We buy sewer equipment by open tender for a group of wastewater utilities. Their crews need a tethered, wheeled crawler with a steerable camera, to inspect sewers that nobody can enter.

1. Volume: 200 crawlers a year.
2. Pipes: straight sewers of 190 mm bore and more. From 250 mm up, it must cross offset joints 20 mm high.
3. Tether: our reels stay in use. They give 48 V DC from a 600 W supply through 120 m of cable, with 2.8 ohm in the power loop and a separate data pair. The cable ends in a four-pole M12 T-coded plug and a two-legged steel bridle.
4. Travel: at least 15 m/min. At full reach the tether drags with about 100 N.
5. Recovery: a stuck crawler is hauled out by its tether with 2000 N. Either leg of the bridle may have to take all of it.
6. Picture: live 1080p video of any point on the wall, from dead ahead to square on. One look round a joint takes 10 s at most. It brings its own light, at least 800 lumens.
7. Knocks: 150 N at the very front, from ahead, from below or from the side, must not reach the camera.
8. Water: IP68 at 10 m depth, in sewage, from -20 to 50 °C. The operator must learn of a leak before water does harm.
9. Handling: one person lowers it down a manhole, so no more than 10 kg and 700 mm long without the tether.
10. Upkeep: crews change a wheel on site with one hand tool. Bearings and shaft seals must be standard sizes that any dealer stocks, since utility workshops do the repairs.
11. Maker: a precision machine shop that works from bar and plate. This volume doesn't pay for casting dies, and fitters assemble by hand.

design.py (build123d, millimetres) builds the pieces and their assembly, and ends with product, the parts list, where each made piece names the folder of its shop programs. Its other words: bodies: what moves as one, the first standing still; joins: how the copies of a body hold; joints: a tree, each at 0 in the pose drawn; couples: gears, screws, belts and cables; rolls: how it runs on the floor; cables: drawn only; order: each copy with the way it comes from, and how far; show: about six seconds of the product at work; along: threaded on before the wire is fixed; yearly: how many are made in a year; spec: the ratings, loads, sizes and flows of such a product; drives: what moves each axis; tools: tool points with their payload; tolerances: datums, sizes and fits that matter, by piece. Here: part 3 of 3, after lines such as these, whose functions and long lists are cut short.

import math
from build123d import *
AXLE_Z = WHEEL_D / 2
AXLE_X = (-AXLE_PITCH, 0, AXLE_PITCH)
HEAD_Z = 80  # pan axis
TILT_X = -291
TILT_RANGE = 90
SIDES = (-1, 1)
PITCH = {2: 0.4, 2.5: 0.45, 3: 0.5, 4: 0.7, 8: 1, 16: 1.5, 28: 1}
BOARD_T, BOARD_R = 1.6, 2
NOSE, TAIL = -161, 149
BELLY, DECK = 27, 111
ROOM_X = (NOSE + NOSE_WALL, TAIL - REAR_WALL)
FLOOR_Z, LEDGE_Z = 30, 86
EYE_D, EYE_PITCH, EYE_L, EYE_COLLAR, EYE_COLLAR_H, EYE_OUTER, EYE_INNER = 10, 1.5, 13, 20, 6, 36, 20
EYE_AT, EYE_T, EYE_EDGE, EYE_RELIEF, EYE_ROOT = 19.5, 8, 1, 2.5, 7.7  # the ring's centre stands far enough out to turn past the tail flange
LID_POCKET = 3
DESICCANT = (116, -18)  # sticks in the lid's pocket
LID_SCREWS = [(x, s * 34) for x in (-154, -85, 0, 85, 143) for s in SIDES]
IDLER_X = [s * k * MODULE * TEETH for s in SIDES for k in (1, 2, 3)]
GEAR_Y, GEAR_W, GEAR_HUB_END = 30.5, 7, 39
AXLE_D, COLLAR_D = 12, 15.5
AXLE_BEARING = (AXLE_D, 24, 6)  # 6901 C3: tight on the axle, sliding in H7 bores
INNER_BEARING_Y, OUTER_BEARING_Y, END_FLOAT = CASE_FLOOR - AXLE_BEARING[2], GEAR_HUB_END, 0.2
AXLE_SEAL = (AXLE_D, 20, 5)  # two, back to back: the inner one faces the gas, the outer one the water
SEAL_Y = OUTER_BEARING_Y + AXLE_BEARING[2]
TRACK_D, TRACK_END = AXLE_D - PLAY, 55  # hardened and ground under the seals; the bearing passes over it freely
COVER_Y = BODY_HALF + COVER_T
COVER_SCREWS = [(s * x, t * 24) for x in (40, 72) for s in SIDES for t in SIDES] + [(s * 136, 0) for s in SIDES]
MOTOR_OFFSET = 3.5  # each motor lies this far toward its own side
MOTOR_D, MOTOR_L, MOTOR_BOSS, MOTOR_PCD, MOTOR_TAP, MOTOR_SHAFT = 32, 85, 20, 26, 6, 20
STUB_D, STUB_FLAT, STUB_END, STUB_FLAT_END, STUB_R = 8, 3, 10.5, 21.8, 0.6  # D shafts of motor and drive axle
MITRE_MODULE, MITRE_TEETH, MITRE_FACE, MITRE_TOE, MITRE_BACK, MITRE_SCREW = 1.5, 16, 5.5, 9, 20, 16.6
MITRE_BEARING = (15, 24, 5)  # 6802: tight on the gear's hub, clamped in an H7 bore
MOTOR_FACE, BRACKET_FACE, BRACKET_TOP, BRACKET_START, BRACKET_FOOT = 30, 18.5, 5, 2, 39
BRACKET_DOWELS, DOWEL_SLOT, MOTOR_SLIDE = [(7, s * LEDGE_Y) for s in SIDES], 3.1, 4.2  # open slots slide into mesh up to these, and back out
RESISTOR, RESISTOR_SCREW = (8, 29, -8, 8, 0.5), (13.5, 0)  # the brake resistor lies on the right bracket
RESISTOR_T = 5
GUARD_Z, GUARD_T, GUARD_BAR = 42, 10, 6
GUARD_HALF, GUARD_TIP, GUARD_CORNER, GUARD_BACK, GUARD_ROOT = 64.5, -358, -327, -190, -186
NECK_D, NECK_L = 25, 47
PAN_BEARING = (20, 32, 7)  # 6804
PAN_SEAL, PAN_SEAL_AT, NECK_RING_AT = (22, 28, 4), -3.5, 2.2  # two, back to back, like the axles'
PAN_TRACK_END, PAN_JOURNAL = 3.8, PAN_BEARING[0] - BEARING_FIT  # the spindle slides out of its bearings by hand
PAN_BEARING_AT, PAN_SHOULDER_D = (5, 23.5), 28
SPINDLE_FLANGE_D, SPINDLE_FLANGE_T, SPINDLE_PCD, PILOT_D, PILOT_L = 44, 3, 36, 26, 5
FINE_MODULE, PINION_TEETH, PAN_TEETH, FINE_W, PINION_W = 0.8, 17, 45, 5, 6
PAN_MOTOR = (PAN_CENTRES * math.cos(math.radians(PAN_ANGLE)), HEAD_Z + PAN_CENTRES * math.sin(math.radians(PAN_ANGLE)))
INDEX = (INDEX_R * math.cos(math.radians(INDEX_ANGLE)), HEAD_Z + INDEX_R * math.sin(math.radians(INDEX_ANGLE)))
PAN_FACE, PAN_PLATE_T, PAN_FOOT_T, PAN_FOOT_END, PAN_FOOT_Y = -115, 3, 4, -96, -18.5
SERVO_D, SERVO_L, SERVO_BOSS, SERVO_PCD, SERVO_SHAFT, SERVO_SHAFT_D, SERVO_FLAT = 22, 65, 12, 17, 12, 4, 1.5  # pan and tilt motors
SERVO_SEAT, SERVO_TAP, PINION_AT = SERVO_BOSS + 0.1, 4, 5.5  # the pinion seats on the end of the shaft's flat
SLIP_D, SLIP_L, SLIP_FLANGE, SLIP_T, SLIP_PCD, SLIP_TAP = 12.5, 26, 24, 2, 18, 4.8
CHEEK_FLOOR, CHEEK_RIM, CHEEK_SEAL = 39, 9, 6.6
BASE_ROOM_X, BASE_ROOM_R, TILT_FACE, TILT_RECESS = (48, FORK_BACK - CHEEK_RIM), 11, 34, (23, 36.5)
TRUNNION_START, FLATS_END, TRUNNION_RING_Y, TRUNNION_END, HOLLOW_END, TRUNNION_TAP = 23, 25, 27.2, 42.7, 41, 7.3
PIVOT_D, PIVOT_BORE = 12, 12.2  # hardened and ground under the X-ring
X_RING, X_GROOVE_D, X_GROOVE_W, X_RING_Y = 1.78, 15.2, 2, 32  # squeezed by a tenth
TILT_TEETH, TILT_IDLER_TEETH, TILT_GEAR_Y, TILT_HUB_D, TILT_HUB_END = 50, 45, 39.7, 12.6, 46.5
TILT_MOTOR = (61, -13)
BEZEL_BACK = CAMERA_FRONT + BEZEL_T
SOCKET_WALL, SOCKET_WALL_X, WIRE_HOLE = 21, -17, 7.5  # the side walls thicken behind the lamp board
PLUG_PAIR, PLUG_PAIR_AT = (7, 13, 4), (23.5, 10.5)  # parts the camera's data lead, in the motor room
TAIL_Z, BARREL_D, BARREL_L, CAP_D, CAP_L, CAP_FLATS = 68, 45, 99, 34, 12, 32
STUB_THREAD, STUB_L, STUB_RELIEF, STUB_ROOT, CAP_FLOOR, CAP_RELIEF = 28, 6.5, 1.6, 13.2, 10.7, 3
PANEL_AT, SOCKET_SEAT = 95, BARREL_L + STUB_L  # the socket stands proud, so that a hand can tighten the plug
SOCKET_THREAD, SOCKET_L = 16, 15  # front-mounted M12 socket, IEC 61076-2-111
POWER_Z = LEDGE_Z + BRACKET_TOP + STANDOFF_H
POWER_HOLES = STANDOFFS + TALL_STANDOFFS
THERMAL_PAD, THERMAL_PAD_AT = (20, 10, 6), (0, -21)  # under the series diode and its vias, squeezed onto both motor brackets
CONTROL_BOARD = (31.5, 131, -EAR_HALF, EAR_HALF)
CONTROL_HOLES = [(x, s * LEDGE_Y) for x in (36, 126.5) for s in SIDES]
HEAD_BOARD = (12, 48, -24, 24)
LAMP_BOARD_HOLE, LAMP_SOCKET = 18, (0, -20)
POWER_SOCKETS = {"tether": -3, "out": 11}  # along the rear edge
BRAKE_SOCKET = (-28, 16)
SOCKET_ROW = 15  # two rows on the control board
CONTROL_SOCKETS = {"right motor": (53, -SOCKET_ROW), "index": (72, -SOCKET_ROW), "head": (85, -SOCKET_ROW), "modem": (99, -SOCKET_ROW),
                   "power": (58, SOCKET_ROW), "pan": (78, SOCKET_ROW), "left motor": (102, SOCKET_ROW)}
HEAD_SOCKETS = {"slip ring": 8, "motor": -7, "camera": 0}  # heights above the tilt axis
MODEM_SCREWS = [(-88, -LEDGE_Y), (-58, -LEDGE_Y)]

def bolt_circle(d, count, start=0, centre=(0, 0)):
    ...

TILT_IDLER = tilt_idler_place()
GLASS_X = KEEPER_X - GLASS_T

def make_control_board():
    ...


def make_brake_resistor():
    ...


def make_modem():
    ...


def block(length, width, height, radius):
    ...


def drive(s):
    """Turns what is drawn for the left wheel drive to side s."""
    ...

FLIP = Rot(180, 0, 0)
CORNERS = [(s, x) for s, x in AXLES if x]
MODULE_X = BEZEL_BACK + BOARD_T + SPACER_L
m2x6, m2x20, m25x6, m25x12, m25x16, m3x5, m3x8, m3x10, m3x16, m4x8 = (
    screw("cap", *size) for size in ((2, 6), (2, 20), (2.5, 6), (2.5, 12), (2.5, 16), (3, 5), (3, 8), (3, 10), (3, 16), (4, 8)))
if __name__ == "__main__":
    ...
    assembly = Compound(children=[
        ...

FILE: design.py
        Pos(*THERMAL_PAD_AT, POWER_Z) * FLIP * block(*THERMAL_PAD, 1),  # Thermal pad-1
        drive(1) * Pos(0, 0, LEDGE_Z + BRACKET_TOP) * make_brake_resistor(),  # Brake resistor-1
        drive(1) * Pos(*RESISTOR_SCREW, LEDGE_Z + BRACKET_TOP + RESISTOR_T) * m3x10,  # Resistor screw-1
        *[Pos(x, y, POWER_Z + BOARD_T) * m3x5 for x, y in POWER_HOLES],  # Power board screw
        Location((0, 0, LEDGE_Z)) * make_control_board(),  # Control board-1
        *[Pos(x, y, LEDGE_Z + BOARD_T) * m3x5 for x, y in CONTROL_HOLES],  # Control board screw
        Location((0, 0, LEDGE_Z)) * make_modem(),  # Line modem-1
        *[Pos(x, y, LEDGE_Z + 2) * m3x8 for x, y in MODEM_SCREWS],  # Modem screw
        Pos(*DESICCANT, DECK + LID_POCKET) * FLIP * block(22, 15, 8, 3),  # Desiccant-1
    ])

# ======== The product
ALUMINIUM, STAINLESS, GEAR_STEEL = "aluminium 6061-T6", "stainless steel 316", "case-hardening steel 16MnCr5"
SHAFT_STEEL = "stainless steel 420"
BLUE, BLACK, BRIGHT = "#0a4fe0 anodised aluminium", "#1c1c1e anodised aluminium", "aluminium"
X, Y, Z = (1, 0, 0), (0, 1, 0), (0, 0, 1)
BACK, FORE, RIGHT, LEFT, UP, DOWN = X, (-1, 0, 0), Y, (0, -1, 0), Z, (0, 0, -1)
SIDE_NAME = {-1: "left", 1: "right"}


def made(name, material, finish, **more):
    return {name: {"folder": name.lower().replace(" ", "_"), "material": material, "finish": finish, **more}}


def bought(what, material, finish, grams, *names, **more):
    return {name: {"bought": what, "material": material, "finish": finish, "grams": grams, **more} for name in names}


def standard(what, finish, *names):
    return {name: {"bought": what, "finish": finish} for name in names}


def screws(what, *names):
    return {name: {"bought": what, "material": "stainless steel A4", "finish": "stainless steel"} for name in names}


def thread(male, d, start, end, spot=(0, 0), pitch=None):
    return {"male": male, "d": d, "pitch": pitch or PITCH[d], "from": [*spot, start], "to": [*spot, end]}


def copies(name, first, last=None):
    return [f"{name}-{k}" for k in range(first, (last or first) + 1)]


def share(name, k, each):
    """The k-th equal share of a piece's copies."""
    return copies(name, (k - 1) * each + 1, k * each)


def bearing(name, k):
    return [f"{name} bearing outer ring-{k}", f"{name} bearing inner ring-{k}"]


def put(names, way=None, travel=30):
    names = [names] if isinstance(names, str) else names
    return {"put": names, "from": way, "travel": travel} if way else {"put": names}


def lead(names, *path):
    return {"put": [names] if isinstance(names, str) else names, "path": path}


def group(name, *steps):
    return {"group": name, "steps": list(steps)}


def hinge(name, on, at, axis, **more):
    return {"name": name, "type": "hinge", "on": on, "moves": name, "at": at, "axis": axis, **more}


TIGHT_SEAT = [0, 0.009]  # about k5 on 12 mm: the turning inner rings don't creep


def ground(d, at, size):
    return {"at": [-d / 2, 0, at], "size": size, "ra": 0.4}


def mesh(follows, driver, ratio, *between):
    return {"follows": follows, "drive": driver, "ratio": ratio, "between": between}


# Torque at the wheels of one side: the gear motor's, less the losses of the mitre pair, of four spur meshes, and of the seals and bearings of three axles
MOTOR_TORQUE, MOTOR_AMPS, LIMIT_AMPS = 4.5, 1.4, 1.9
MITRE_EFFICIENCY, SPUR_EFFICIENCY, SPUR_MESHES, SEAL_DRAG = 0.95, 0.98, 4, 0.4


def wheel_torque(amps):
    return round(MOTOR_TORQUE * amps / MOTOR_AMPS * MITRE_EFFICIENCY * SPUR_EFFICIENCY**SPUR_MESHES - SEAL_DRAG, 1)


WHEEL_MOTOR = "brushless planetary gear motor 32 mm, 36 V, 40 W, 75:1, 53 rpm, 4.5 N m, Hall sensors as encoder"
PAN_GEAR_MOTOR = "planetary gear motor 22 mm, 24 V, 4 W, 190:1, 30 rpm, 0.4 N m, encoder, ball bearings, slip clutch at 1.5 times that torque, suppression capacitors"
TILT_GEAR_MOTOR = "planetary gear motor 22 mm, 24 V, 2.5 W, 231:1, 20 rpm, 0.2 N m, encoder, ball bearings, slip clutch at twice that torque, suppression capacitors"
TETHER_SOCKET = "circular connector M12 T, 4 pins, panel, front mount, 63 V, 12 A, IP68"
SLIP_RING = "capsule slip ring 12.5 mm, 12 ways, 2 A, gold contacts"
SERVO_THREADS = [thread(False, 2.5, 0, -SERVO_TAP, spot) for spot in bolt_circle(SERVO_PCD, 4, 45)]

pieces = {
    **made("Body", ALUMINIUM, BLACK), **made("Lid", ALUMINIUM, "#8d9196 anodised aluminium"), **made("Side cover", ALUMINIUM, BLACK), **made("Cartridge", ALUMINIUM, BLACK),
    **made("Axle", SHAFT_STEEL, "stainless steel"), **made("Drive axle", SHAFT_STEEL, "stainless steel"),
    **made("Axle gear", GEAR_STEEL, "steel"), **made("Idler", GEAR_STEEL, "steel"), **made("Motor bracket", ALUMINIUM, BRIGHT), **made("Bearing carrier", ALUMINIUM, BRIGHT),
    **made("Large hub", ALUMINIUM, BLUE), **made("Wheel rim", ALUMINIUM, BLACK), **made("Large tyre", "rubber NBR", "black rubber"),
    **made("Small hub", ALUMINIUM, BLUE), **made("Clamp ring", ALUMINIUM, BLACK), **made("Small tyre", "rubber NBR", "black rubber"),
    **made("Guard hoop", STAINLESS, "stainless steel"), **made("Left guard post", STAINLESS, "stainless steel"), **made("Right guard post", STAINLESS, "stainless steel"),
    **made("Neck flange", ALUMINIUM, BRIGHT), **made("Spindle", SHAFT_STEEL, "stainless steel"), **made("Bearing spacer", ALUMINIUM, BRIGHT),
    **made("Pan gear", "brass C360", "brass"), **made("Pinion", "stainless steel 303", "stainless steel"), **made("Pan bracket", ALUMINIUM, BRIGHT),
    **made("Fork", ALUMINIUM, BLUE), **made("Cheek cover", ALUMINIUM, BLUE), **made("Drive trunnion", SHAFT_STEEL, "stainless steel"), **made("Hollow trunnion", SHAFT_STEEL, "stainless steel"),
    **made("Tilt gear", "stainless steel 303", "stainless steel"), **made("Tilt idler", "brass C360", "brass"), **made("Camera housing", ALUMINIUM, BLACK), **made("Bezel", ALUMINIUM, BLACK),
    **made("Window keeper", STAINLESS, "stainless steel"),
    **made("Tail barrel", ALUMINIUM, BRIGHT, threads=[thread(True, STUB_THREAD, BARREL_L + STUB_RELIEF, SOCKET_SEAT), thread(False, SOCKET_THREAD, PANEL_AT, SOCKET_SEAT)]),
    **made("Tail cap", STAINLESS, "stainless steel", threads=[thread(False, STUB_THREAD, 0, CAP_FLOOR - CAP_RELIEF)]),
    **made("Tow eye, thread lock", STAINLESS, "stainless steel", folder="tow_eye", threads=[thread(True, EYE_D, -EYE_L, -EYE_RELIEF, pitch=EYE_PITCH)]),
    **made("Power board", "FR4", "green plastic"), **made("Control board", "FR4", "green plastic"), **made("Head board", "FR4", "green plastic"), **made("Lamp board", "FR4", "white plastic"),
    **bought(WHEEL_MOTOR, "steel", "steel", 370, "Wheel motor", threads=[thread(False, 3, 0, -MOTOR_TAP, spot) for spot in bolt_circle(MOTOR_PCD, 4, 45)]),
    **bought(WHEEL_MOTOR, "steel C45", "steel", 10, "Wheel motor shaft"),
    **bought(PAN_GEAR_MOTOR, "steel", "steel", 92, "Pan motor", threads=SERVO_THREADS), **bought(PAN_GEAR_MOTOR, "steel C45", "steel", 2, "Pan motor shaft"),
    **bought(TILT_GEAR_MOTOR, "steel", "steel", 88, "Tilt motor", threads=SERVO_THREADS), **bought(TILT_GEAR_MOTOR, "steel C45", "steel", 2, "Tilt motor shaft"),
    **bought("stock mitre gear, module 1.5, 16 teeth, 8 mm D bore, hub ground 15 m5, hardened", "hardened steel", "blackened steel", 19, "Mitre gear",
             threads=[{"male": False, "d": 3, "pitch": PITCH[3], "from": [MITRE_BEARING[0] / 2, 0, MITRE_SCREW], "to": [STUB_FLAT, 0, MITRE_SCREW]}]),
    **bought(SLIP_RING, "PBT", "black plastic", 9, "Slip ring"), **bought(SLIP_RING, "PBT", "black plastic", 1, "Slip ring rotor"),
    **bought("Hall switch in a 4 mm barrel, 3.3 V, open drain", "brass", "nickel", 1.5, "Index sensor"), **standard("MAGNET 3x2", "nickel", "Index magnet"),
    **bought("network camera module 32 x 32, 2 MP, 1080p, autofocus lens 40 mm to infinity, 12 V 2 W", "FR4", "black plastic", 18, "Camera module"),
    **bought("two-wire Ethernet line modem with serial port, cased, 24 V 2 W", "aluminium", "dark grey paint", 22, "Line modem"),
    **bought(TETHER_SOCKET, "brass, nickel plated", "nickel", 21, "Tether socket", threads=[thread(True, SOCKET_THREAD, -SOCKET_L, 0)]),

    **bought("gas filling valve M8 x 1 with cap", "brass, black nickel plated", "black paint", 9, "Gas valve", threads=[thread(True, 8, -7, 0)]),
    **bought("relief valve M8 x 1, opens at 1.8 bar", "stainless steel 316", "stainless steel", 8, "Relief valve", threads=[thread(True, 8, -7, 0)]),
    **bought("thick-film power resistor TO-247, 47 ohm, 100 W, insulated tab", "ceramic", "black plastic", 4, "Brake resistor"),
    **bought("thermal pad 20 x 10 x 6, soft silicone gap filler, 5 W/mK, insulating, self-adhesive on one side", "silicone", "grey rubber", 3.7, "Thermal pad"),
    **bought("wire-to-wire plug and socket, 1.25 mm pitch, 4 ways, latched", "PBT", "white plastic", 0.4, "Data plug pair"),
    **bought("flanged insulating bush 5 x 7.5, nylon", "PA6", "white plastic", 0.1, "Lead bush"),
    **bought("toughened glass disc 33 x 4, coated", "glass", "clear", 8.5, "Window"), **bought("LED lens 8 x 4, 60 degrees", "acrylic", "clear", 0.25, "Lamp lens"),
    **bought("silica gel sachet, 2 g, self-adhesive", "felt", "white plastic", 2, "Desiccant"),
    **standard("BEARING 6901", "steel", "Axle bearing outer ring", "Axle bearing inner ring"), **standard("BEARING 6804", "steel", "Pan bearing outer ring", "Pan bearing inner ring"),
    **standard("BEARING 6800", "steel", "Tilt bearing outer ring", "Tilt bearing inner ring"), **standard("BEARING 6802", "steel", "Mitre bearing outer ring", "Mitre bearing inner ring"),
    **bought("drawn cup needle bearing HK0608, 6 x 10 x 8", "case-hardened sheet steel", "bright steel", 2.1, "Idler needle bearing"),
    **bought("hardened dowel pin 6 h6 x 16, steel", "hardened steel, 60 HRC", "ground steel", 3.5, "Idler pin"),
    **bought("hardened dowel pin 4 m6 x 12, steel, ISO 8734", "hardened steel, 60 HRC", "ground steel", 1.2, "Tilt idler pin"),
    **standard("ISO2338 3x10", "steel", "Bracket dowel"), **standard("ISO2338 3x8", "steel", "Stop pin"),
    **bought("round-ended parallel key 4 x 4 x 8 to DIN 6885", "steel C45", "bright steel", 0.9, "Axle key"), **bought("round-ended parallel key 3 x 3 x 8 to DIN 6885", "steel C45", "bright steel", 0.5, "Pan key"),
    **bought("shaft circlip DIN 471 20 x 1.2, groove 19 x 1.3", "spring steel", "blackened spring steel", 1.3, "Pan circlip"),
    **bought("rotary shaft seal 12 x 20 x 5, pressure type, 2 bar, stainless garter spring, nbr", "rubber NBR", "black rubber", 2, "Axle seal"),
    **bought("rotary shaft seal 22 x 28 x 4, pressure type, 2 bar, stainless garter spring, nbr", "rubber NBR", "black rubber", 2, "Neck seal"),
    **bought("V-ring V-18A, nbr", "rubber NBR", "black rubber", 0.8, "V-ring"), **bought("X-ring 12.42 x 1.78, nbr", "rubber NBR", "black rubber", 0.15, "Pivot X-ring"),
    **bought("O-ring 205 x 2, nbr", "rubber NBR", "black rubber", 2.5, "Lid seal"), **bought("O-ring 180 x 2, nbr", "rubber NBR", "black rubber", 2.2, "Side seal"),
    **bought("O-ring 94 x 1.5, nbr", "rubber NBR", "black rubber", 0.7, "Cheek seal"), **bought("O-ring 59 x 1.5, nbr", "rubber NBR", "black rubber", 0.4, "Bezel seal"),
    **standard("ORING 27.5x1.5", "black rubber", "Cartridge O-ring"), **standard("ORING 29.5x1.5", "black rubber", "Window O-ring"), **standard("ORING 23.5x1.5", "black rubber", "Spindle O-ring"),
    **standard("ORING 30x1", "black rubber", "Neck O-ring"), **standard("ORING 7.5x1.5", "black rubber", "Trunnion O-ring"), **standard("ORING 41.5x1.5", "black rubber", "Tail O-ring"),
    **standard("ORING 8x1.5", "black rubber", "Valve O-ring"), **standard("ORING 16.5x1", "black rubber", "Socket O-ring"),
    **bought("brass board standoff M3, 5 high, with a stud of 6", "brass", "brass", 1.2, "Short standoff", threads=[thread(True, 3, -0.75, -6), thread(False, 3, 5, 1)]),
    **bought("brass board standoff M3, 10 high, with a stud of 6", "brass", "brass", 2.2, "Tall standoff", threads=[thread(True, 3, -0.75, -6), thread(False, 3, 10, 6)]),
    **bought("spacer sleeve 2.2 x 4 x 12, brass", "brass", "brass", 0.9, "Camera spacer"),
    **bought("large or penny washer ISO7093 M3, 9 x 0.8, zinc steel", "mild steel", "zinc steel", 0.35, "Retainer washer"),
    **screws("ISO10642 M3x12", "Lid screw", "Cover screw"), **screws("ISO10642 M4x16", "Guard screw"), **screws("ISO7380 M3x10", "Neck screw"), **screws("ISO4026 M3x4", "Set screw, thread lock"),
    **screws("ISO10642 M2x6", "Keeper screw"), **screws("ISO10642 M4x10", "Tilt gear screw, thread lock"), **screws("ISO7380 M4x8", "Wheel screw, thread lock"), **screws("ISO4762 M4x8", "Trunnion screw, thread lock"),
    **screws("ISO4762 M2x6", "Cheek screw", "Slip ring screw"), **screws("ISO4762 M2x20", "Camera screw"), **screws("ISO4762 M2.5x6", "Rim screw, thread lock", "Tilt motor screw", "Head board screw"),
    **screws("ISO4762 M2.5x12", "Bezel screw"), **screws("ISO4762 M2.5x16", "Clamp screw, thread lock"), **screws("ISO7380 M2.5x6", "Pan motor screw"),
    **screws("ISO4762 M3x5", "Power board screw", "Control board screw", "Retainer screw, thread lock"), **screws("ISO4762 M3x8", "Spindle screw, thread lock", "Modem screw"),
    **screws("ISO4762 M3x10", "Motor screw, thread lock", "Carrier screw, thread lock", "Bracket screw", "Pan bracket screw", "Tail screw", "Resistor screw"), **screws("ISO4762 M3x16", "Cartridge screw"),
}

# ---- Running gear: on each side one greased train of gears ties the three wheels to the motor
bodies, joints, couples, joins = {"chassis": []}, [], [], []
order, wheel_steps, motor_steps = [put("Body-1")], [], []
for n, s in enumerate(SIDES, 1):
    hand, out, inward = SIDE_NAME[s], (0, s, 0), (0, -s, 0)
    train = []
    order.append(put(share("Idler pin", n, 6), out))
    cartridge_steps = []
    for k, (place, x) in enumerate(zip(("front", "middle", "rear"), AXLE_X), 3 * n - 2):
        name, corner = f"{hand} {place} wheel", CORNERS.index((s, x)) + 1 if x else 0
        shaft = f"Axle-{corner}" if corner else f"Drive axle-{n}"
        if corner:
            wheel = [f"Wheel rim-{corner}", f"Large tyre-{corner}", f"Large hub-{corner}", *share("Rim screw, thread lock", corner, 6)]
            hub, building = wheel[2], [put(wheel[0]), {"put": [wheel[1]], "in_place": "poured"}, put(wheel[2], out), put(wheel[3:], out)]  # compression moulded onto the primed rim
            joins.append([wheel[1], wheel[0], "overmould"])
        else:
            wheel = [f"Small hub-{n}", f"Small tyre-{n}", f"Clamp ring-{n}", *share("Clamp screw, thread lock", n, 6)]
            hub, building = wheel[0], [put(wheel[0]), put(wheel[1], inward), put(wheel[2], inward), put(wheel[3:], out)]
            wheel += [f"Mitre gear-{n}", f"Set screw, thread lock-{n}"]
        wheel_steps += [group(name, *building, put(f"V-ring-{k}", inward, 15)), put(f"@{name}", out, 40), put(f"Wheel screw, thread lock-{k}", out)]
        bodies[name] = [shaft, f"Axle key-{k}", f"Axle gear-{k}", f"Axle bearing inner ring-{k}", f"Axle bearing inner ring-{k + 6}", f"Wheel screw, thread lock-{k}", f"V-ring-{k}", *wheel]
        joints.append(hinge(name, "chassis", (x, s * COVER_Y, AXLE_Z), Y))
        train.append((x, name, f"Axle gear-{k}"))
        joins += [[f"Axle bearing inner ring-{j}", shaft, "press"] for j in (k, k + 6)] + [[f"Axle seal-{j}", f"Cartridge-{k}", "press"] for j in (k, k + 6)] + [[f"V-ring-{k}", hub, "press"]]
        # Both bearings are pressed onto the bare axle by their inner rings, and slide into body and cartridge by hand.
        order += [group(f"axle {k}", put(shaft), put(bearing("Axle", k), inward), put(f"Axle key-{k}", UP, 10), put(f"Axle gear-{k}", out, 35), put(bearing("Axle", k + 6), out)), put(f"@axle {k}", out, 45)]
        cartridge_steps += [group(f"cartridge {k}", put(f"Cartridge-{k}"), put(f"Axle seal-{k + 6}", inward), put(f"Axle seal-{k}", inward), put(f"Cartridge O-ring-{k}", inward, 10)), put(f"@cartridge {k}", out)]
    for k, x in enumerate(sorted(IDLER_X), 6 * n - 5):
        name = f"idler {k}"
        bodies[name] = [f"Idler-{k}", f"Idler needle bearing-{k}"]
        joints.append(hinge(name, "chassis", (x, s * GEAR_Y, AXLE_Z), Y))
        train.append((x, name, f"Idler-{k}"))
        joins += [[f"Idler needle bearing-{k}", f"Idler-{k}", "press"], [f"Idler pin-{k}", "Body-1", "press"]]
        order += [group(name, put(f"Idler-{k}"), put(f"Idler needle bearing-{k}", out, 12)), put(f"@{name}", out, 35)]
    train.sort()
    couples += [mesh(b[1], a[1], -1, b[2], a[2]) for a, b in zip(train, train[1:])]
    order += [put(f"Side seal-{n}", out), put(f"Side cover-{n}", out), put(share("Cover screw", n, len(COVER_SCREWS)), out), *cartridge_steps, put(share("Cartridge screw", n, 12), out),
              lead(f"Mitre gear-{n}", (0, -s * 13.5, 0), (0, 0, 70)), put(f"Set screw, thread lock-{n}", UP, 50)]
    name, behind, ahead = f"{hand} motor", (-s, 0, 0), (s, 0, 0)
    bodies[name] = [f"Wheel motor shaft-{n}", f"Mitre gear-{n + 2}", f"Mitre bearing inner ring-{n}"]
    joints.append(hinge(name, "chassis", (-s * MOTOR_FACE, s * MOTOR_OFFSET, AXLE_Z), X))
    couples.append(mesh(name, f"{hand} middle wheel", 1, f"Mitre gear-{n + 2}", f"Mitre gear-{n}"))
    joins += [[f"Mitre bearing inner ring-{n}", f"Mitre gear-{n + 2}", "press"], *[[dowel_copy, "Body-1", "press"] for dowel_copy in share("Bracket dowel", n, 2)]]
    motor_steps += [group(f"carrier {n}", put(f"Bearing carrier-{n}"), put(bearing("Mitre", n), behind, 10), put(f"Mitre gear-{n + 2}", ahead, 15)),
                    group(name, put(f"Motor bracket-{n}"), put([f"Wheel motor-{n}", f"Wheel motor shaft-{n}"], behind), put(share("Motor screw, thread lock", n, 4), ahead),
                          put(f"@carrier {n}", ahead, 25), put(share("Carrier screw, thread lock", n, 2), ahead)),
                    put(share("Bracket dowel", n, 2), UP), lead(f"@{name}", (-s * MOTOR_SLIDE, 0, 0), (0, 0, 80)), put(share("Bracket screw", n, 4), UP)]

# ---- Head
bodies |= {
    "pan": ["Fork-1", "Spindle-1", "Spindle O-ring-1", "Pan key-1", "Pan gear-1", "Index magnet-1", "Pan circlip-1", "Slip ring-1", "Gas valve-1", "Valve O-ring-1", "Tilt idler pin-1", "Tilt motor-1", "Head board-1",
            *copies("Spindle screw, thread lock", 1, 6), *copies("Pan bearing inner ring", 1, 2), *copies("Slip ring screw", 1, 3), *copies("Cheek cover", 1, 2), *copies("Cheek seal", 1, 2),
            *copies("Cheek screw", 1, 16), *copies("Tilt bearing outer ring", 1, 2), *copies("Pivot X-ring", 1, 2), *copies("Tilt motor screw", 1, 4), *copies("Head board screw", 1, 4), "Data plug pair-1",
            *copies("Retainer washer", 1, 2), *copies("Retainer screw, thread lock", 1, 2)],
    "tilt": ["Camera housing-1", "Bezel-1", "Bezel seal-1", "Window-1", "Window O-ring-1", "Lamp board-1", "Camera module-1", "Drive trunnion-1", "Hollow trunnion-1", "Tilt gear-1", "Stop pin-1",
             *copies("Bezel screw", 1, 4), *copies("Lamp lens", 1, 4), *copies("Camera spacer", 1, 4), *copies("Camera screw", 1, 4), *copies("Tilt bearing inner ring", 1, 2),
             *copies("Trunnion O-ring", 1, 2), "Trunnion screw, thread lock-1", "Tilt gear screw, thread lock-1", "Window keeper-1", *copies("Keeper screw", 1, 4), "Lead bush-1"],
    "pan motor": ["Pan motor shaft-1", "Pinion-1"], "tilt motor": ["Tilt motor shaft-1", "Pinion-2"], "tilt idler": ["Tilt idler-1"],
}
joints += [
    hinge("pan", "chassis", (NOSE, 0, HEAD_Z), X), hinge("pan motor", "chassis", (PAN_FACE, *PAN_MOTOR), X),
    hinge("tilt", "pan", (TILT_X, 0, HEAD_Z), Y, range=[-TILT_RANGE, TILT_RANGE]),
    hinge("tilt idler", "pan", (TILT_X + TILT_IDLER[0], -TILT_GEAR_Y, HEAD_Z + TILT_IDLER[1]), Y), hinge("tilt motor", "pan", (TILT_X + TILT_MOTOR[0], -TILT_FACE, HEAD_Z + TILT_MOTOR[1]), Y),
]
couples += [
    mesh("pan motor", "pan", -PAN_TEETH / PINION_TEETH, "Pinion-1", "Pan gear-1"),
    mesh("tilt idler", "tilt", -TILT_TEETH / TILT_IDLER_TEETH, "Tilt idler-1", "Tilt gear-1"), mesh("tilt motor", "tilt idler", -TILT_IDLER_TEETH / PINION_TEETH, "Pinion-2", "Tilt idler-1"),
]
joins += [
    *[[f"Tilt bearing outer ring-{k}", "Fork-1", "press"] for k in (1, 2)], *[[f"Neck seal-{k}", "Neck flange-1", "press"] for k in (1, 2)], ["Pan circlip-1", "Spindle-1", "snap"],
    ["Pinion-1", "Pan motor shaft-1", "glue"], ["Pinion-2", "Tilt motor shaft-1", "glue"], ["Stop pin-1", "Tilt gear-1", "press"],
    ["Tilt idler pin-1", "Fork-1", "press"], ["Index magnet-1", "Pan gear-1", "glue"], ["Index sensor-1", "Pan bracket-1", "glue"], ["Desiccant-1", "Lid-1", "glue"], ["Data plug pair-1", "Fork-1", "glue"],
    *[[lamp_lens, "Bezel-1", "glue"] for lamp_lens in copies("Lamp lens", 1, 4)],  # epoxy all round, which is their seal
    ["Lead bush-1", "Camera housing-1", "glue"],  # epoxy under its flange
    ["Thermal pad-1", "Power board-1", "glue"],  # by its adhesive side
    ["Guard hoop-1", "Left guard post-1", "weld"], ["Guard hoop-1", "Right guard post-1", "weld"],  # TIG, all round each lap
]
order += [
    put(bearing("Pan", 2), FORE, 40), put("Bearing spacer-1", FORE), put(bearing("Pan", 1), FORE),
    group("neck", put("Neck flange-1"), put("Neck seal-1", BACK, 15), put("Neck seal-2", BACK, 10), put("Neck O-ring-1", BACK, 10)), put("@neck", FORE), put(copies("Neck screw", 1, 6), FORE),
    group("face", put("Bezel-1"), put(copies("Lamp lens", 1, 4), BACK), put("Window O-ring-1", BACK), put("Window-1", BACK), put("Window keeper-1", BACK), put(copies("Keeper screw", 1, 4), BACK),
          put("Lamp board-1", BACK), put(copies("Camera spacer", 1, 4), BACK), put("Camera module-1", BACK), put(copies("Camera screw", 1, 4), BACK)),
    group("drive trunnion", put("Drive trunnion-1"), put("Trunnion O-ring-1", RIGHT)), group("hollow trunnion", put("Hollow trunnion-1"), put("Trunnion O-ring-2", LEFT)),
    group("tilt gear", put("Tilt gear-1"), put("Stop pin-1", RIGHT, 12)),
    group("spindle", put("Spindle-1"), put("Spindle O-ring-1", FORE, 10), put(["Slip ring-1", "Slip ring rotor-1"], FORE, 40), put(copies("Slip ring screw", 1, 3), FORE)),
    group("head", put("Fork-1"), put(["Tilt motor-1", "Tilt motor shaft-1"], RIGHT, 100), put(copies("Tilt motor screw", 1, 4), LEFT), put("Pinion-2", LEFT), put("Tilt idler pin-1", LEFT),
          put("Pivot X-ring-1", LEFT), put("Pivot X-ring-2", RIGHT), put("Camera housing-1", FORE, 70), put("@drive trunnion", LEFT), put("Trunnion screw, thread lock-1", RIGHT, 80), put("@hollow trunnion", RIGHT),
          lead("Lead bush-1", (0, -6, 0), (-45, 0, 0)),
          put(bearing("Tilt", 1), LEFT), put(bearing("Tilt", 2), RIGHT), put(copies("Retainer washer", 1, 2), RIGHT), put(copies("Retainer screw, thread lock", 1, 2), RIGHT),
          put("@tilt gear", LEFT), put("Tilt gear screw, thread lock-1", LEFT), put("Tilt idler-1", LEFT),
          put("@spindle", BACK), put(copies("Spindle screw, thread lock", 1, 6), BACK, 12), put("Data plug pair-1", RIGHT, 35), put("Head board-1", RIGHT), put(copies("Head board screw", 1, 4), RIGHT),
          put("Bezel seal-1", FORE), put("@face", FORE), put(copies("Bezel screw", 1, 4), FORE),
          *[step for k, way in ((1, LEFT), (2, RIGHT)) for step in (put(f"Cheek seal-{k}", way), put(f"Cheek cover-{k}", way), put(share("Cheek screw", k, 8), way))], put("Valve O-ring-1", UP), put("Gas valve-1", UP)),
    put("@head", FORE, 60), lead("Pan key-1", (0, 0, 2), (3, 0, 0), (0, 0, 35)),
    group("pan gear", put("Pan gear-1"), put("Index magnet-1", BACK, 8)), lead("@pan gear", (17, 0, 0), (0, 0, 60)), lead("Pan circlip-1", (5, 0, 0), (0, 0, 50)),
    *motor_steps,
    group("pan drive", put("Pan bracket-1"), put(["Pan motor-1", "Pan motor shaft-1"], BACK), put(copies("Pan motor screw", 1, 4), FORE), put("Pinion-1", FORE, 12), put("Index sensor-1", BACK)),
    lead("@pan drive", (8, 0, 0), (0, 0, 40)), put(copies("Pan bracket screw", 1, 2), UP),
    group("tail", put("Tail barrel-1"), put("Tail O-ring-1", FORE, 10), put("Socket O-ring-1", BACK), put("Tether socket-1", BACK), put("Tail cap-1", BACK)),
    put("@tail", BACK), put(copies("Tow eye, thread lock", 1, 2), BACK), put(copies("Tail screw", 1, 6), BACK, 15), put(copies("Valve O-ring", 2, 3), BACK), put(["Gas valve-2", "Relief valve-1"], BACK),
    put(copies("Short standoff", 1, 2) + copies("Tall standoff", 1, 2), UP), put("Brake resistor-1", UP), put("Resistor screw-1", UP),
    group("power board", put("Power board-1"), put("Thermal pad-1", DOWN)), put("@power board", UP), put(copies("Power board screw", 1, 4), UP),
    put("Control board-1", UP), put(copies("Control board screw", 1, 4), UP), put("Line modem-1", UP), put(copies("Modem screw", 1, 2), UP),
    group("lid", put("Lid-1"), put("Desiccant-1", DOWN)), put("Lid seal-1", UP), put("@lid", UP), put(copies("Lid screw", 1, len(LID_SCREWS)), UP),
    group("guard", put("Guard hoop-1"), put(["Left guard post-1", "Right guard post-1"], UP, 20)), put("@guard", DOWN, 80), put(share("Guard screw", 1, 3), LEFT), put(share("Guard screw", 2, 3), RIGHT),
    *wheel_steps,
]


# ---- Cables
def cable(d, colour, *stretches):
    """Each stretch is a body, then its points with their directions."""
    return {"d": d, "finish": f"{colour} rubber", "through": [[body, point[:3], point[3]] for body, *points in stretches for point in points]}


def plugged(socket):
    """Down into a socket of the control board."""
    x, y = CONTROL_SOCKETS[socket]
    return (x, y, LEDGE_Z + 10, DOWN), (x, y, LEDGE_Z + BOARD_T + 0.1, DOWN)


RISER_X = (CONTROL_BOARD[1] + ROOM_X[1]) / 2
PLUG_X, PLUG_Z = TILT_X + BASE_ROOM_X[1] - PLUG_PAIR[2] / 2, HEAD_Z + PLUG_PAIR_AT[1]
SOCKET_X, ROTOR_X, STATOR_X = TAIL + SOCKET_SEAT - SOCKET_L, NOSE - NECK_L - PILOT_L + SLIP_L + 4, NOSE - NECK_L - PILOT_L - SLIP_T
POWER_PLUG_Z, MODEM_TOP, MOTOR_END = POWER_Z + BOARD_T + 3, LEDGE_Z + 12, MOTOR_FACE + MOTOR_L
HEAD_PLUG_Y, HEAD_FRONT, HEAD_BACK, MODULE_PLUG_X = CHEEK_FLOOR + BOARD_T + 2, TILT_X + HEAD_BOARD[0], TILT_X + HEAD_BOARD[1], TILT_X + MODULE_X + BOARD_T + 4

product = {
    "name": "Six-wheel sewer pipe inspection crawler robot",
    "yearly": 200,
    "pieces": pieces, "bodies": bodies, "joins": joins, "joints": joints, "couples": couples, "order": order,
    "tolerances": {  # bearing seats, and the plunge-ground tracks of the seals
        **{name: {"features": [*[ground(AXLE_D, y + AXLE_BEARING[2] / 2, TIGHT_SEAT) for y in (INNER_BEARING_Y, OUTER_BEARING_Y)], ground(TRACK_D, SEAL_Y + AXLE_SEAL[2], "h7")]} for name in ("Axle", "Drive axle")},
        **{name: {"features": [ground(PIVOT_D, X_RING_Y, "h7")]} for name in ("Drive trunnion", "Hollow trunnion")},
        "Spindle": {"features": [ground(PAN_JOURNAL, PAN_BEARING_AT[0] + PAN_BEARING[2] / 2, "h5"), ground(PAN_SEAL[0], 0, "h8")]},
    },
    "drives": [
        # A motor meshes with its middle axle and drives all three wheels; their shared torque is listed at the front one
        *[{"joint": f"{SIDE_NAME[s]} front wheel", "by": [f"Wheel motor-{n}", f"Wheel motor shaft-{n}"], "rated": wheel_torque(MOTOR_AMPS), "peak": wheel_torque(LIMIT_AMPS), "speed": 318}
          for n, s in enumerate(SIDES, 1)],
        {"joint": "pan", "by": ["Pan motor-1", "Pan motor shaft-1"], "rated": 0.9, "peak": 1.4, "speed": 60},
        {"joint": "tilt", "by": ["Tilt motor-1", "Tilt motor shaft-1"], "rated": 0.5, "peak": 1, "speed": 40},
    ],
    "tools": [{"on": "Window-1", "at": [TILT_X + GLASS_X, 0, HEAD_Z], "payload_kg": 0}],
    "rolls": {"along": FORE, "wheels": [[f"{SIDE_NAME[s]} {'front' if x < 0 else 'rear'} wheel", f"Large tyre-{k}"] for k, (s, x) in enumerate(CORNERS, 1)]},
    # Rails: 48 V from the reel's 600 W supply, whose stop button cuts it, through 120 m of 1.5 mm2 (2.8 ohm): 3.2 A and 39 V at rated load, 4.8 A and 34 V with all drives at their limits.
    #        Under 36 V the controller holds the wheel motors to 1.8 A each, which keeps the draw to that figure with the lamps at full power.
    #        Tether socket to the power board (5 A fuse, surge and series diodes, brake chopper), and on to the control board, where both wheel bridges run straight from it.
    #        24 V, 1.6 A from a 3.5 A converter on the control board: pan bridge (0.6 A), modem (0.1 A, fused 0.5 A), and through the slip ring the head board (0.6 A, 0.9 A with the tilt motor stalled, fused 1.25 A).
    #        12 V, 0.3 A from a converter on the head board: the camera, two cores through the hollow trunnion. 12 V, 10 mA from a regulator on the control board: the gate drivers.
    #        3.3 V, 0.1 A from a regulator on the control board and another on the head board: controllers, Hall sensors and encoders.
    # Wheel motors (1.4 A rated) and their Hall sensors: a three-phase MOSFET bridge each on the control board, held to 1.9 A by its shunt and a comparator, one eight-core lead each.
    #        They brake down a PWM ramp, and are shorted only at standstill. Without power they run free, and the tether holds the crawler or pulls it back.
    # Brake resistor: what the motors feed back when braked or towed goes into it at 52 V (57 W), through the power board's chopper, which needs no other supply; two cores.
    # Pan motor (0.6 A peak) and encoder: a bridge on the control board, six cores. Index sensor: an input of the control board, three cores.
    # Tilt motor (0.43 A peak) and encoder: a bridge on the head board, six cores. Lamps (four of 2 W, 0.67 A, about 1000 lm): the head board's driver, two cores through the hollow trunnion.
    # Gas: body and head are filled to 1.2 bar at 20 °C; a sensor on the control board and one on the head board read pressure and temperature; the relief valve opens at 1.8 bar.
    # The clutches set the peak torque of pan and tilt. After a slip, pan finds its zero at the index magnet, and tilt at its stop pin.
    # Leads go through the hollow trunnion before their contacts are put in their plugs.
    # Data: tether pair to the modem; serial lead from there to the control board; RS-485 on to the head board, and Ethernet to the camera, through the slip ring.
    "cables": [
        cable(3.5, "red", ("chassis", (SOCKET_X, 1.5, TAIL_Z, FORE), (146, 1.5, TAIL_Z, FORE), (RISER_X, 1.5, 80, UP), (RISER_X, 1.5, 95, UP), (123, 1.5, 106, FORE), (55, 0, 106, FORE),
                           (32, POWER_SOCKETS["tether"], POWER_PLUG_Z, FORE), (22, POWER_SOCKETS["tether"], POWER_PLUG_Z, FORE))),
        cable(2, "blue", ("chassis", (SOCKET_X, -2, TAIL_Z, FORE), (146, -6, TAIL_Z, FORE), (RISER_X, -6, 80, UP), (RISER_X, -6, 100, UP), (125, -6, 109, FORE), (100, -6, 109, FORE), (60, -11, 109, FORE), (-52, -11, 109, FORE),
                          (-60, -11, 101, DOWN), (-60, -11, MODEM_TOP, DOWN))),
        cable(3.5, "red", ("chassis", (22, POWER_SOCKETS["out"], POWER_PLUG_Z, BACK), (28, POWER_SOCKETS["out"], POWER_PLUG_Z, BACK), (46, SOCKET_ROW, 107, BACK), *plugged("power"))),
        cable(1.6, "white", ("chassis", (-RESISTOR[1], 0, 93.5, FORE), (-34.5, 0, 99, UP), (-34.5, 2, 103, UP), (-31.5, 9, 110, (0.4, 1, 0)), (*BRAKE_SOCKET, 103, DOWN), (*BRAKE_SOCKET, POWER_Z + BOARD_T + 0.1, DOWN))),
        cable(4, "black", ("chassis", (MOTOR_END, 0, 66, BACK), (RISER_X, 9, 82, UP), (RISER_X, 10, 94, UP), (120, SOCKET_ROW, 108, FORE), (114, SOCKET_ROW, 108, FORE), *plugged("left motor"))),
        cable(4, "black", ("chassis", (11 - MOTOR_END, -2, 74, UP), (11 - MOTOR_END, -2, 93, UP), (-91, -7, 106, BACK), (-45, -SOCKET_ROW, 106, BACK), (41, -SOCKET_ROW, 108, BACK), *plugged("right motor"))),
        cable(2, "grey", ("chassis", (PAN_FACE + SERVO_L, 19, 103, BACK), (-25, 23, 105, BACK), (65, 21, 105, BACK), *plugged("pan"))),
        cable(1.2, "grey", ("chassis", (PAN_FACE + 8.5, *INDEX, BACK), (-100, INDEX[0], 96, UP), (-94, -12, 101.5, BACK), (-70, -25.5, 103, BACK), (59, -25.5, 103, BACK), *plugged("index"))),
        cable(2, "orange", ("chassis", (ROTOR_X, 0, HEAD_Z + 1.2, BACK), (PAN_FACE, 0, HEAD_Z + 1.2, BACK), (-108.5, -6.5, HEAD_Z + 1.5, (0.3, -1, 0.1)), (-104, -14.5, 89, UP), (-103, -15, 100, UP), (-94, -19, 109, BACK),
                            (70, -19, 109, BACK), *plugged("head"))),
        cable(2, "blue", ("chassis", (ROTOR_X, 0, HEAD_Z - 1.2, BACK), (PAN_FACE, 0, HEAD_Z - 1.2, BACK), (-106, 2.3, HEAD_Z - 0.5, BACK), (-98, 2.5, HEAD_Z, BACK), (-90, 2.5, 88, UP), (-90, 2.5, 99, UP), (-83, -0.5, 106, (2, -1, 0)),
                          (-76, -3.5, 99, DOWN), (-76, -3.5, MODEM_TOP, DOWN))),
        cable(2, "grey", ("chassis", (-72, -16, MODEM_TOP, UP), (-72, -16, 99, UP), (-64, -20, 105.5, BACK), (-30, -22.5, 106, BACK), (85, -22, 106, BACK), *plugged("modem"))),
        cable(2, "orange", ("pan", (STATOR_X, 0, HEAD_Z + 2, FORE), (-223, 8, HEAD_Z + 6, RIGHT), (-225, 34, HEAD_Z + HEAD_SOCKETS["slip ring"], RIGHT),
                            (-233, HEAD_PLUG_Y, HEAD_Z + HEAD_SOCKETS["slip ring"], FORE), (HEAD_BACK - 2, HEAD_PLUG_Y, HEAD_Z + HEAD_SOCKETS["slip ring"], FORE))),
        cable(2, "grey", ("pan", (-228, SERVO_L - TILT_FACE, HEAD_Z + HEAD_SOCKETS["motor"], RIGHT), (-228, 35, HEAD_Z + HEAD_SOCKETS["motor"], RIGHT),
                          (-236, HEAD_PLUG_Y, HEAD_Z + HEAD_SOCKETS["motor"], FORE), (HEAD_BACK - 2, HEAD_PLUG_Y, HEAD_Z + HEAD_SOCKETS["motor"], FORE))),
        cable(1.4, "blue", ("pan", (STATOR_X, -3, HEAD_Z + 3, FORE), (-221, 4, 87, (0, 1, 0.5)), (PLUG_X, PLUG_PAIR_AT[0] - PLUG_PAIR[1] / 2, PLUG_Z, RIGHT))),
        cable(1.4, "blue", ("pan", (PLUG_X, PLUG_PAIR_AT[0] + PLUG_PAIR[1] / 2, PLUG_Z, RIGHT), (-224, 39, 94.5, (-0.6, 1, 0.3)), (-234, 46, 95.5, FORE), (-266, 46, 95.5, FORE), (-286, 46, 82.5, (-1, 0, -0.3)), (TILT_X, HOLLOW_END, HEAD_Z + 1.2, LEFT)),
              ("tilt", (TILT_X, SOCKET_WALL, HEAD_Z + 1.2, LEFT), (-284, 14, 84, BACK), (-278, 8, 89, (0, -1, 0.5)), (-285, 2, 92, FORE), (MODULE_PLUG_X, 2, 92, FORE))),
        cable(1.2, "red", ("pan", (HEAD_FRONT + 3, HEAD_PLUG_Y, HEAD_Z, FORE), (-287.5, 45, HEAD_Z - 0.6, FORE), (TILT_X - 1, HOLLOW_END, HEAD_Z - 0.6, LEFT)),
              ("tilt", (TILT_X - 1, SOCKET_WALL, HEAD_Z - 0.6, LEFT), (-285, 11, 80, (1, -1, 0)), (-281, 2, 85, (0, -1, 1)), (-287, -3, 92, FORE), (MODULE_PLUG_X, -3, 92, FORE))),
        cable(1.2, "white", ("pan", (HEAD_FRONT + 3, HEAD_PLUG_Y, HEAD_Z - 1.5, FORE), (-285.8, 44.8, HEAD_Z - 1, FORE), (TILT_X + 1, HOLLOW_END, HEAD_Z - 0.8, LEFT)),
              ("tilt", (TILT_X + 1, SOCKET_WALL, HEAD_Z - 0.8, LEFT), (-284, 14, 76, (1, 0, -0.5)), (-279, 9, 67, DOWN), (-288, 3, HEAD_Z + LAMP_SOCKET[1], FORE), (TILT_X + BEZEL_BACK + BOARD_T + 0.1, 0, HEAD_Z + LAMP_SOCKET[1], FORE))),
    ],
    "show": [
        {"light": True, "seconds": 0.3}, {"move": {"roll": 200}, "seconds": 1.5}, {"move": {"tilt": 80}, "seconds": 1}, {"move": {"pan": 360}, "seconds": 2.5, "steady": True},
        {"move": {"tilt": -45}, "seconds": 0.8}, {"move": {"tilt": 0, "roll": 350}, "seconds": 1.2},
    ],
    "spec": {"grams": 8000, "volts": 48, "watts": 125, "ip": 68, "depth_m": 10, "use": "vehicle, outdoor, wet", "celsius": [-20, 50],
             "loads": [*[{"on": eye, "newtons": 2000, "way": BACK} for eye in copies("Tow eye, thread lock", 1, 2)],
                       *[{"on": "Guard hoop-1", "newtons": 150, "way": way, "at": [GUARD_TIP, 0, GUARD_Z + GUARD_T / 2]} for way in (BACK, UP, LEFT)]]},
}
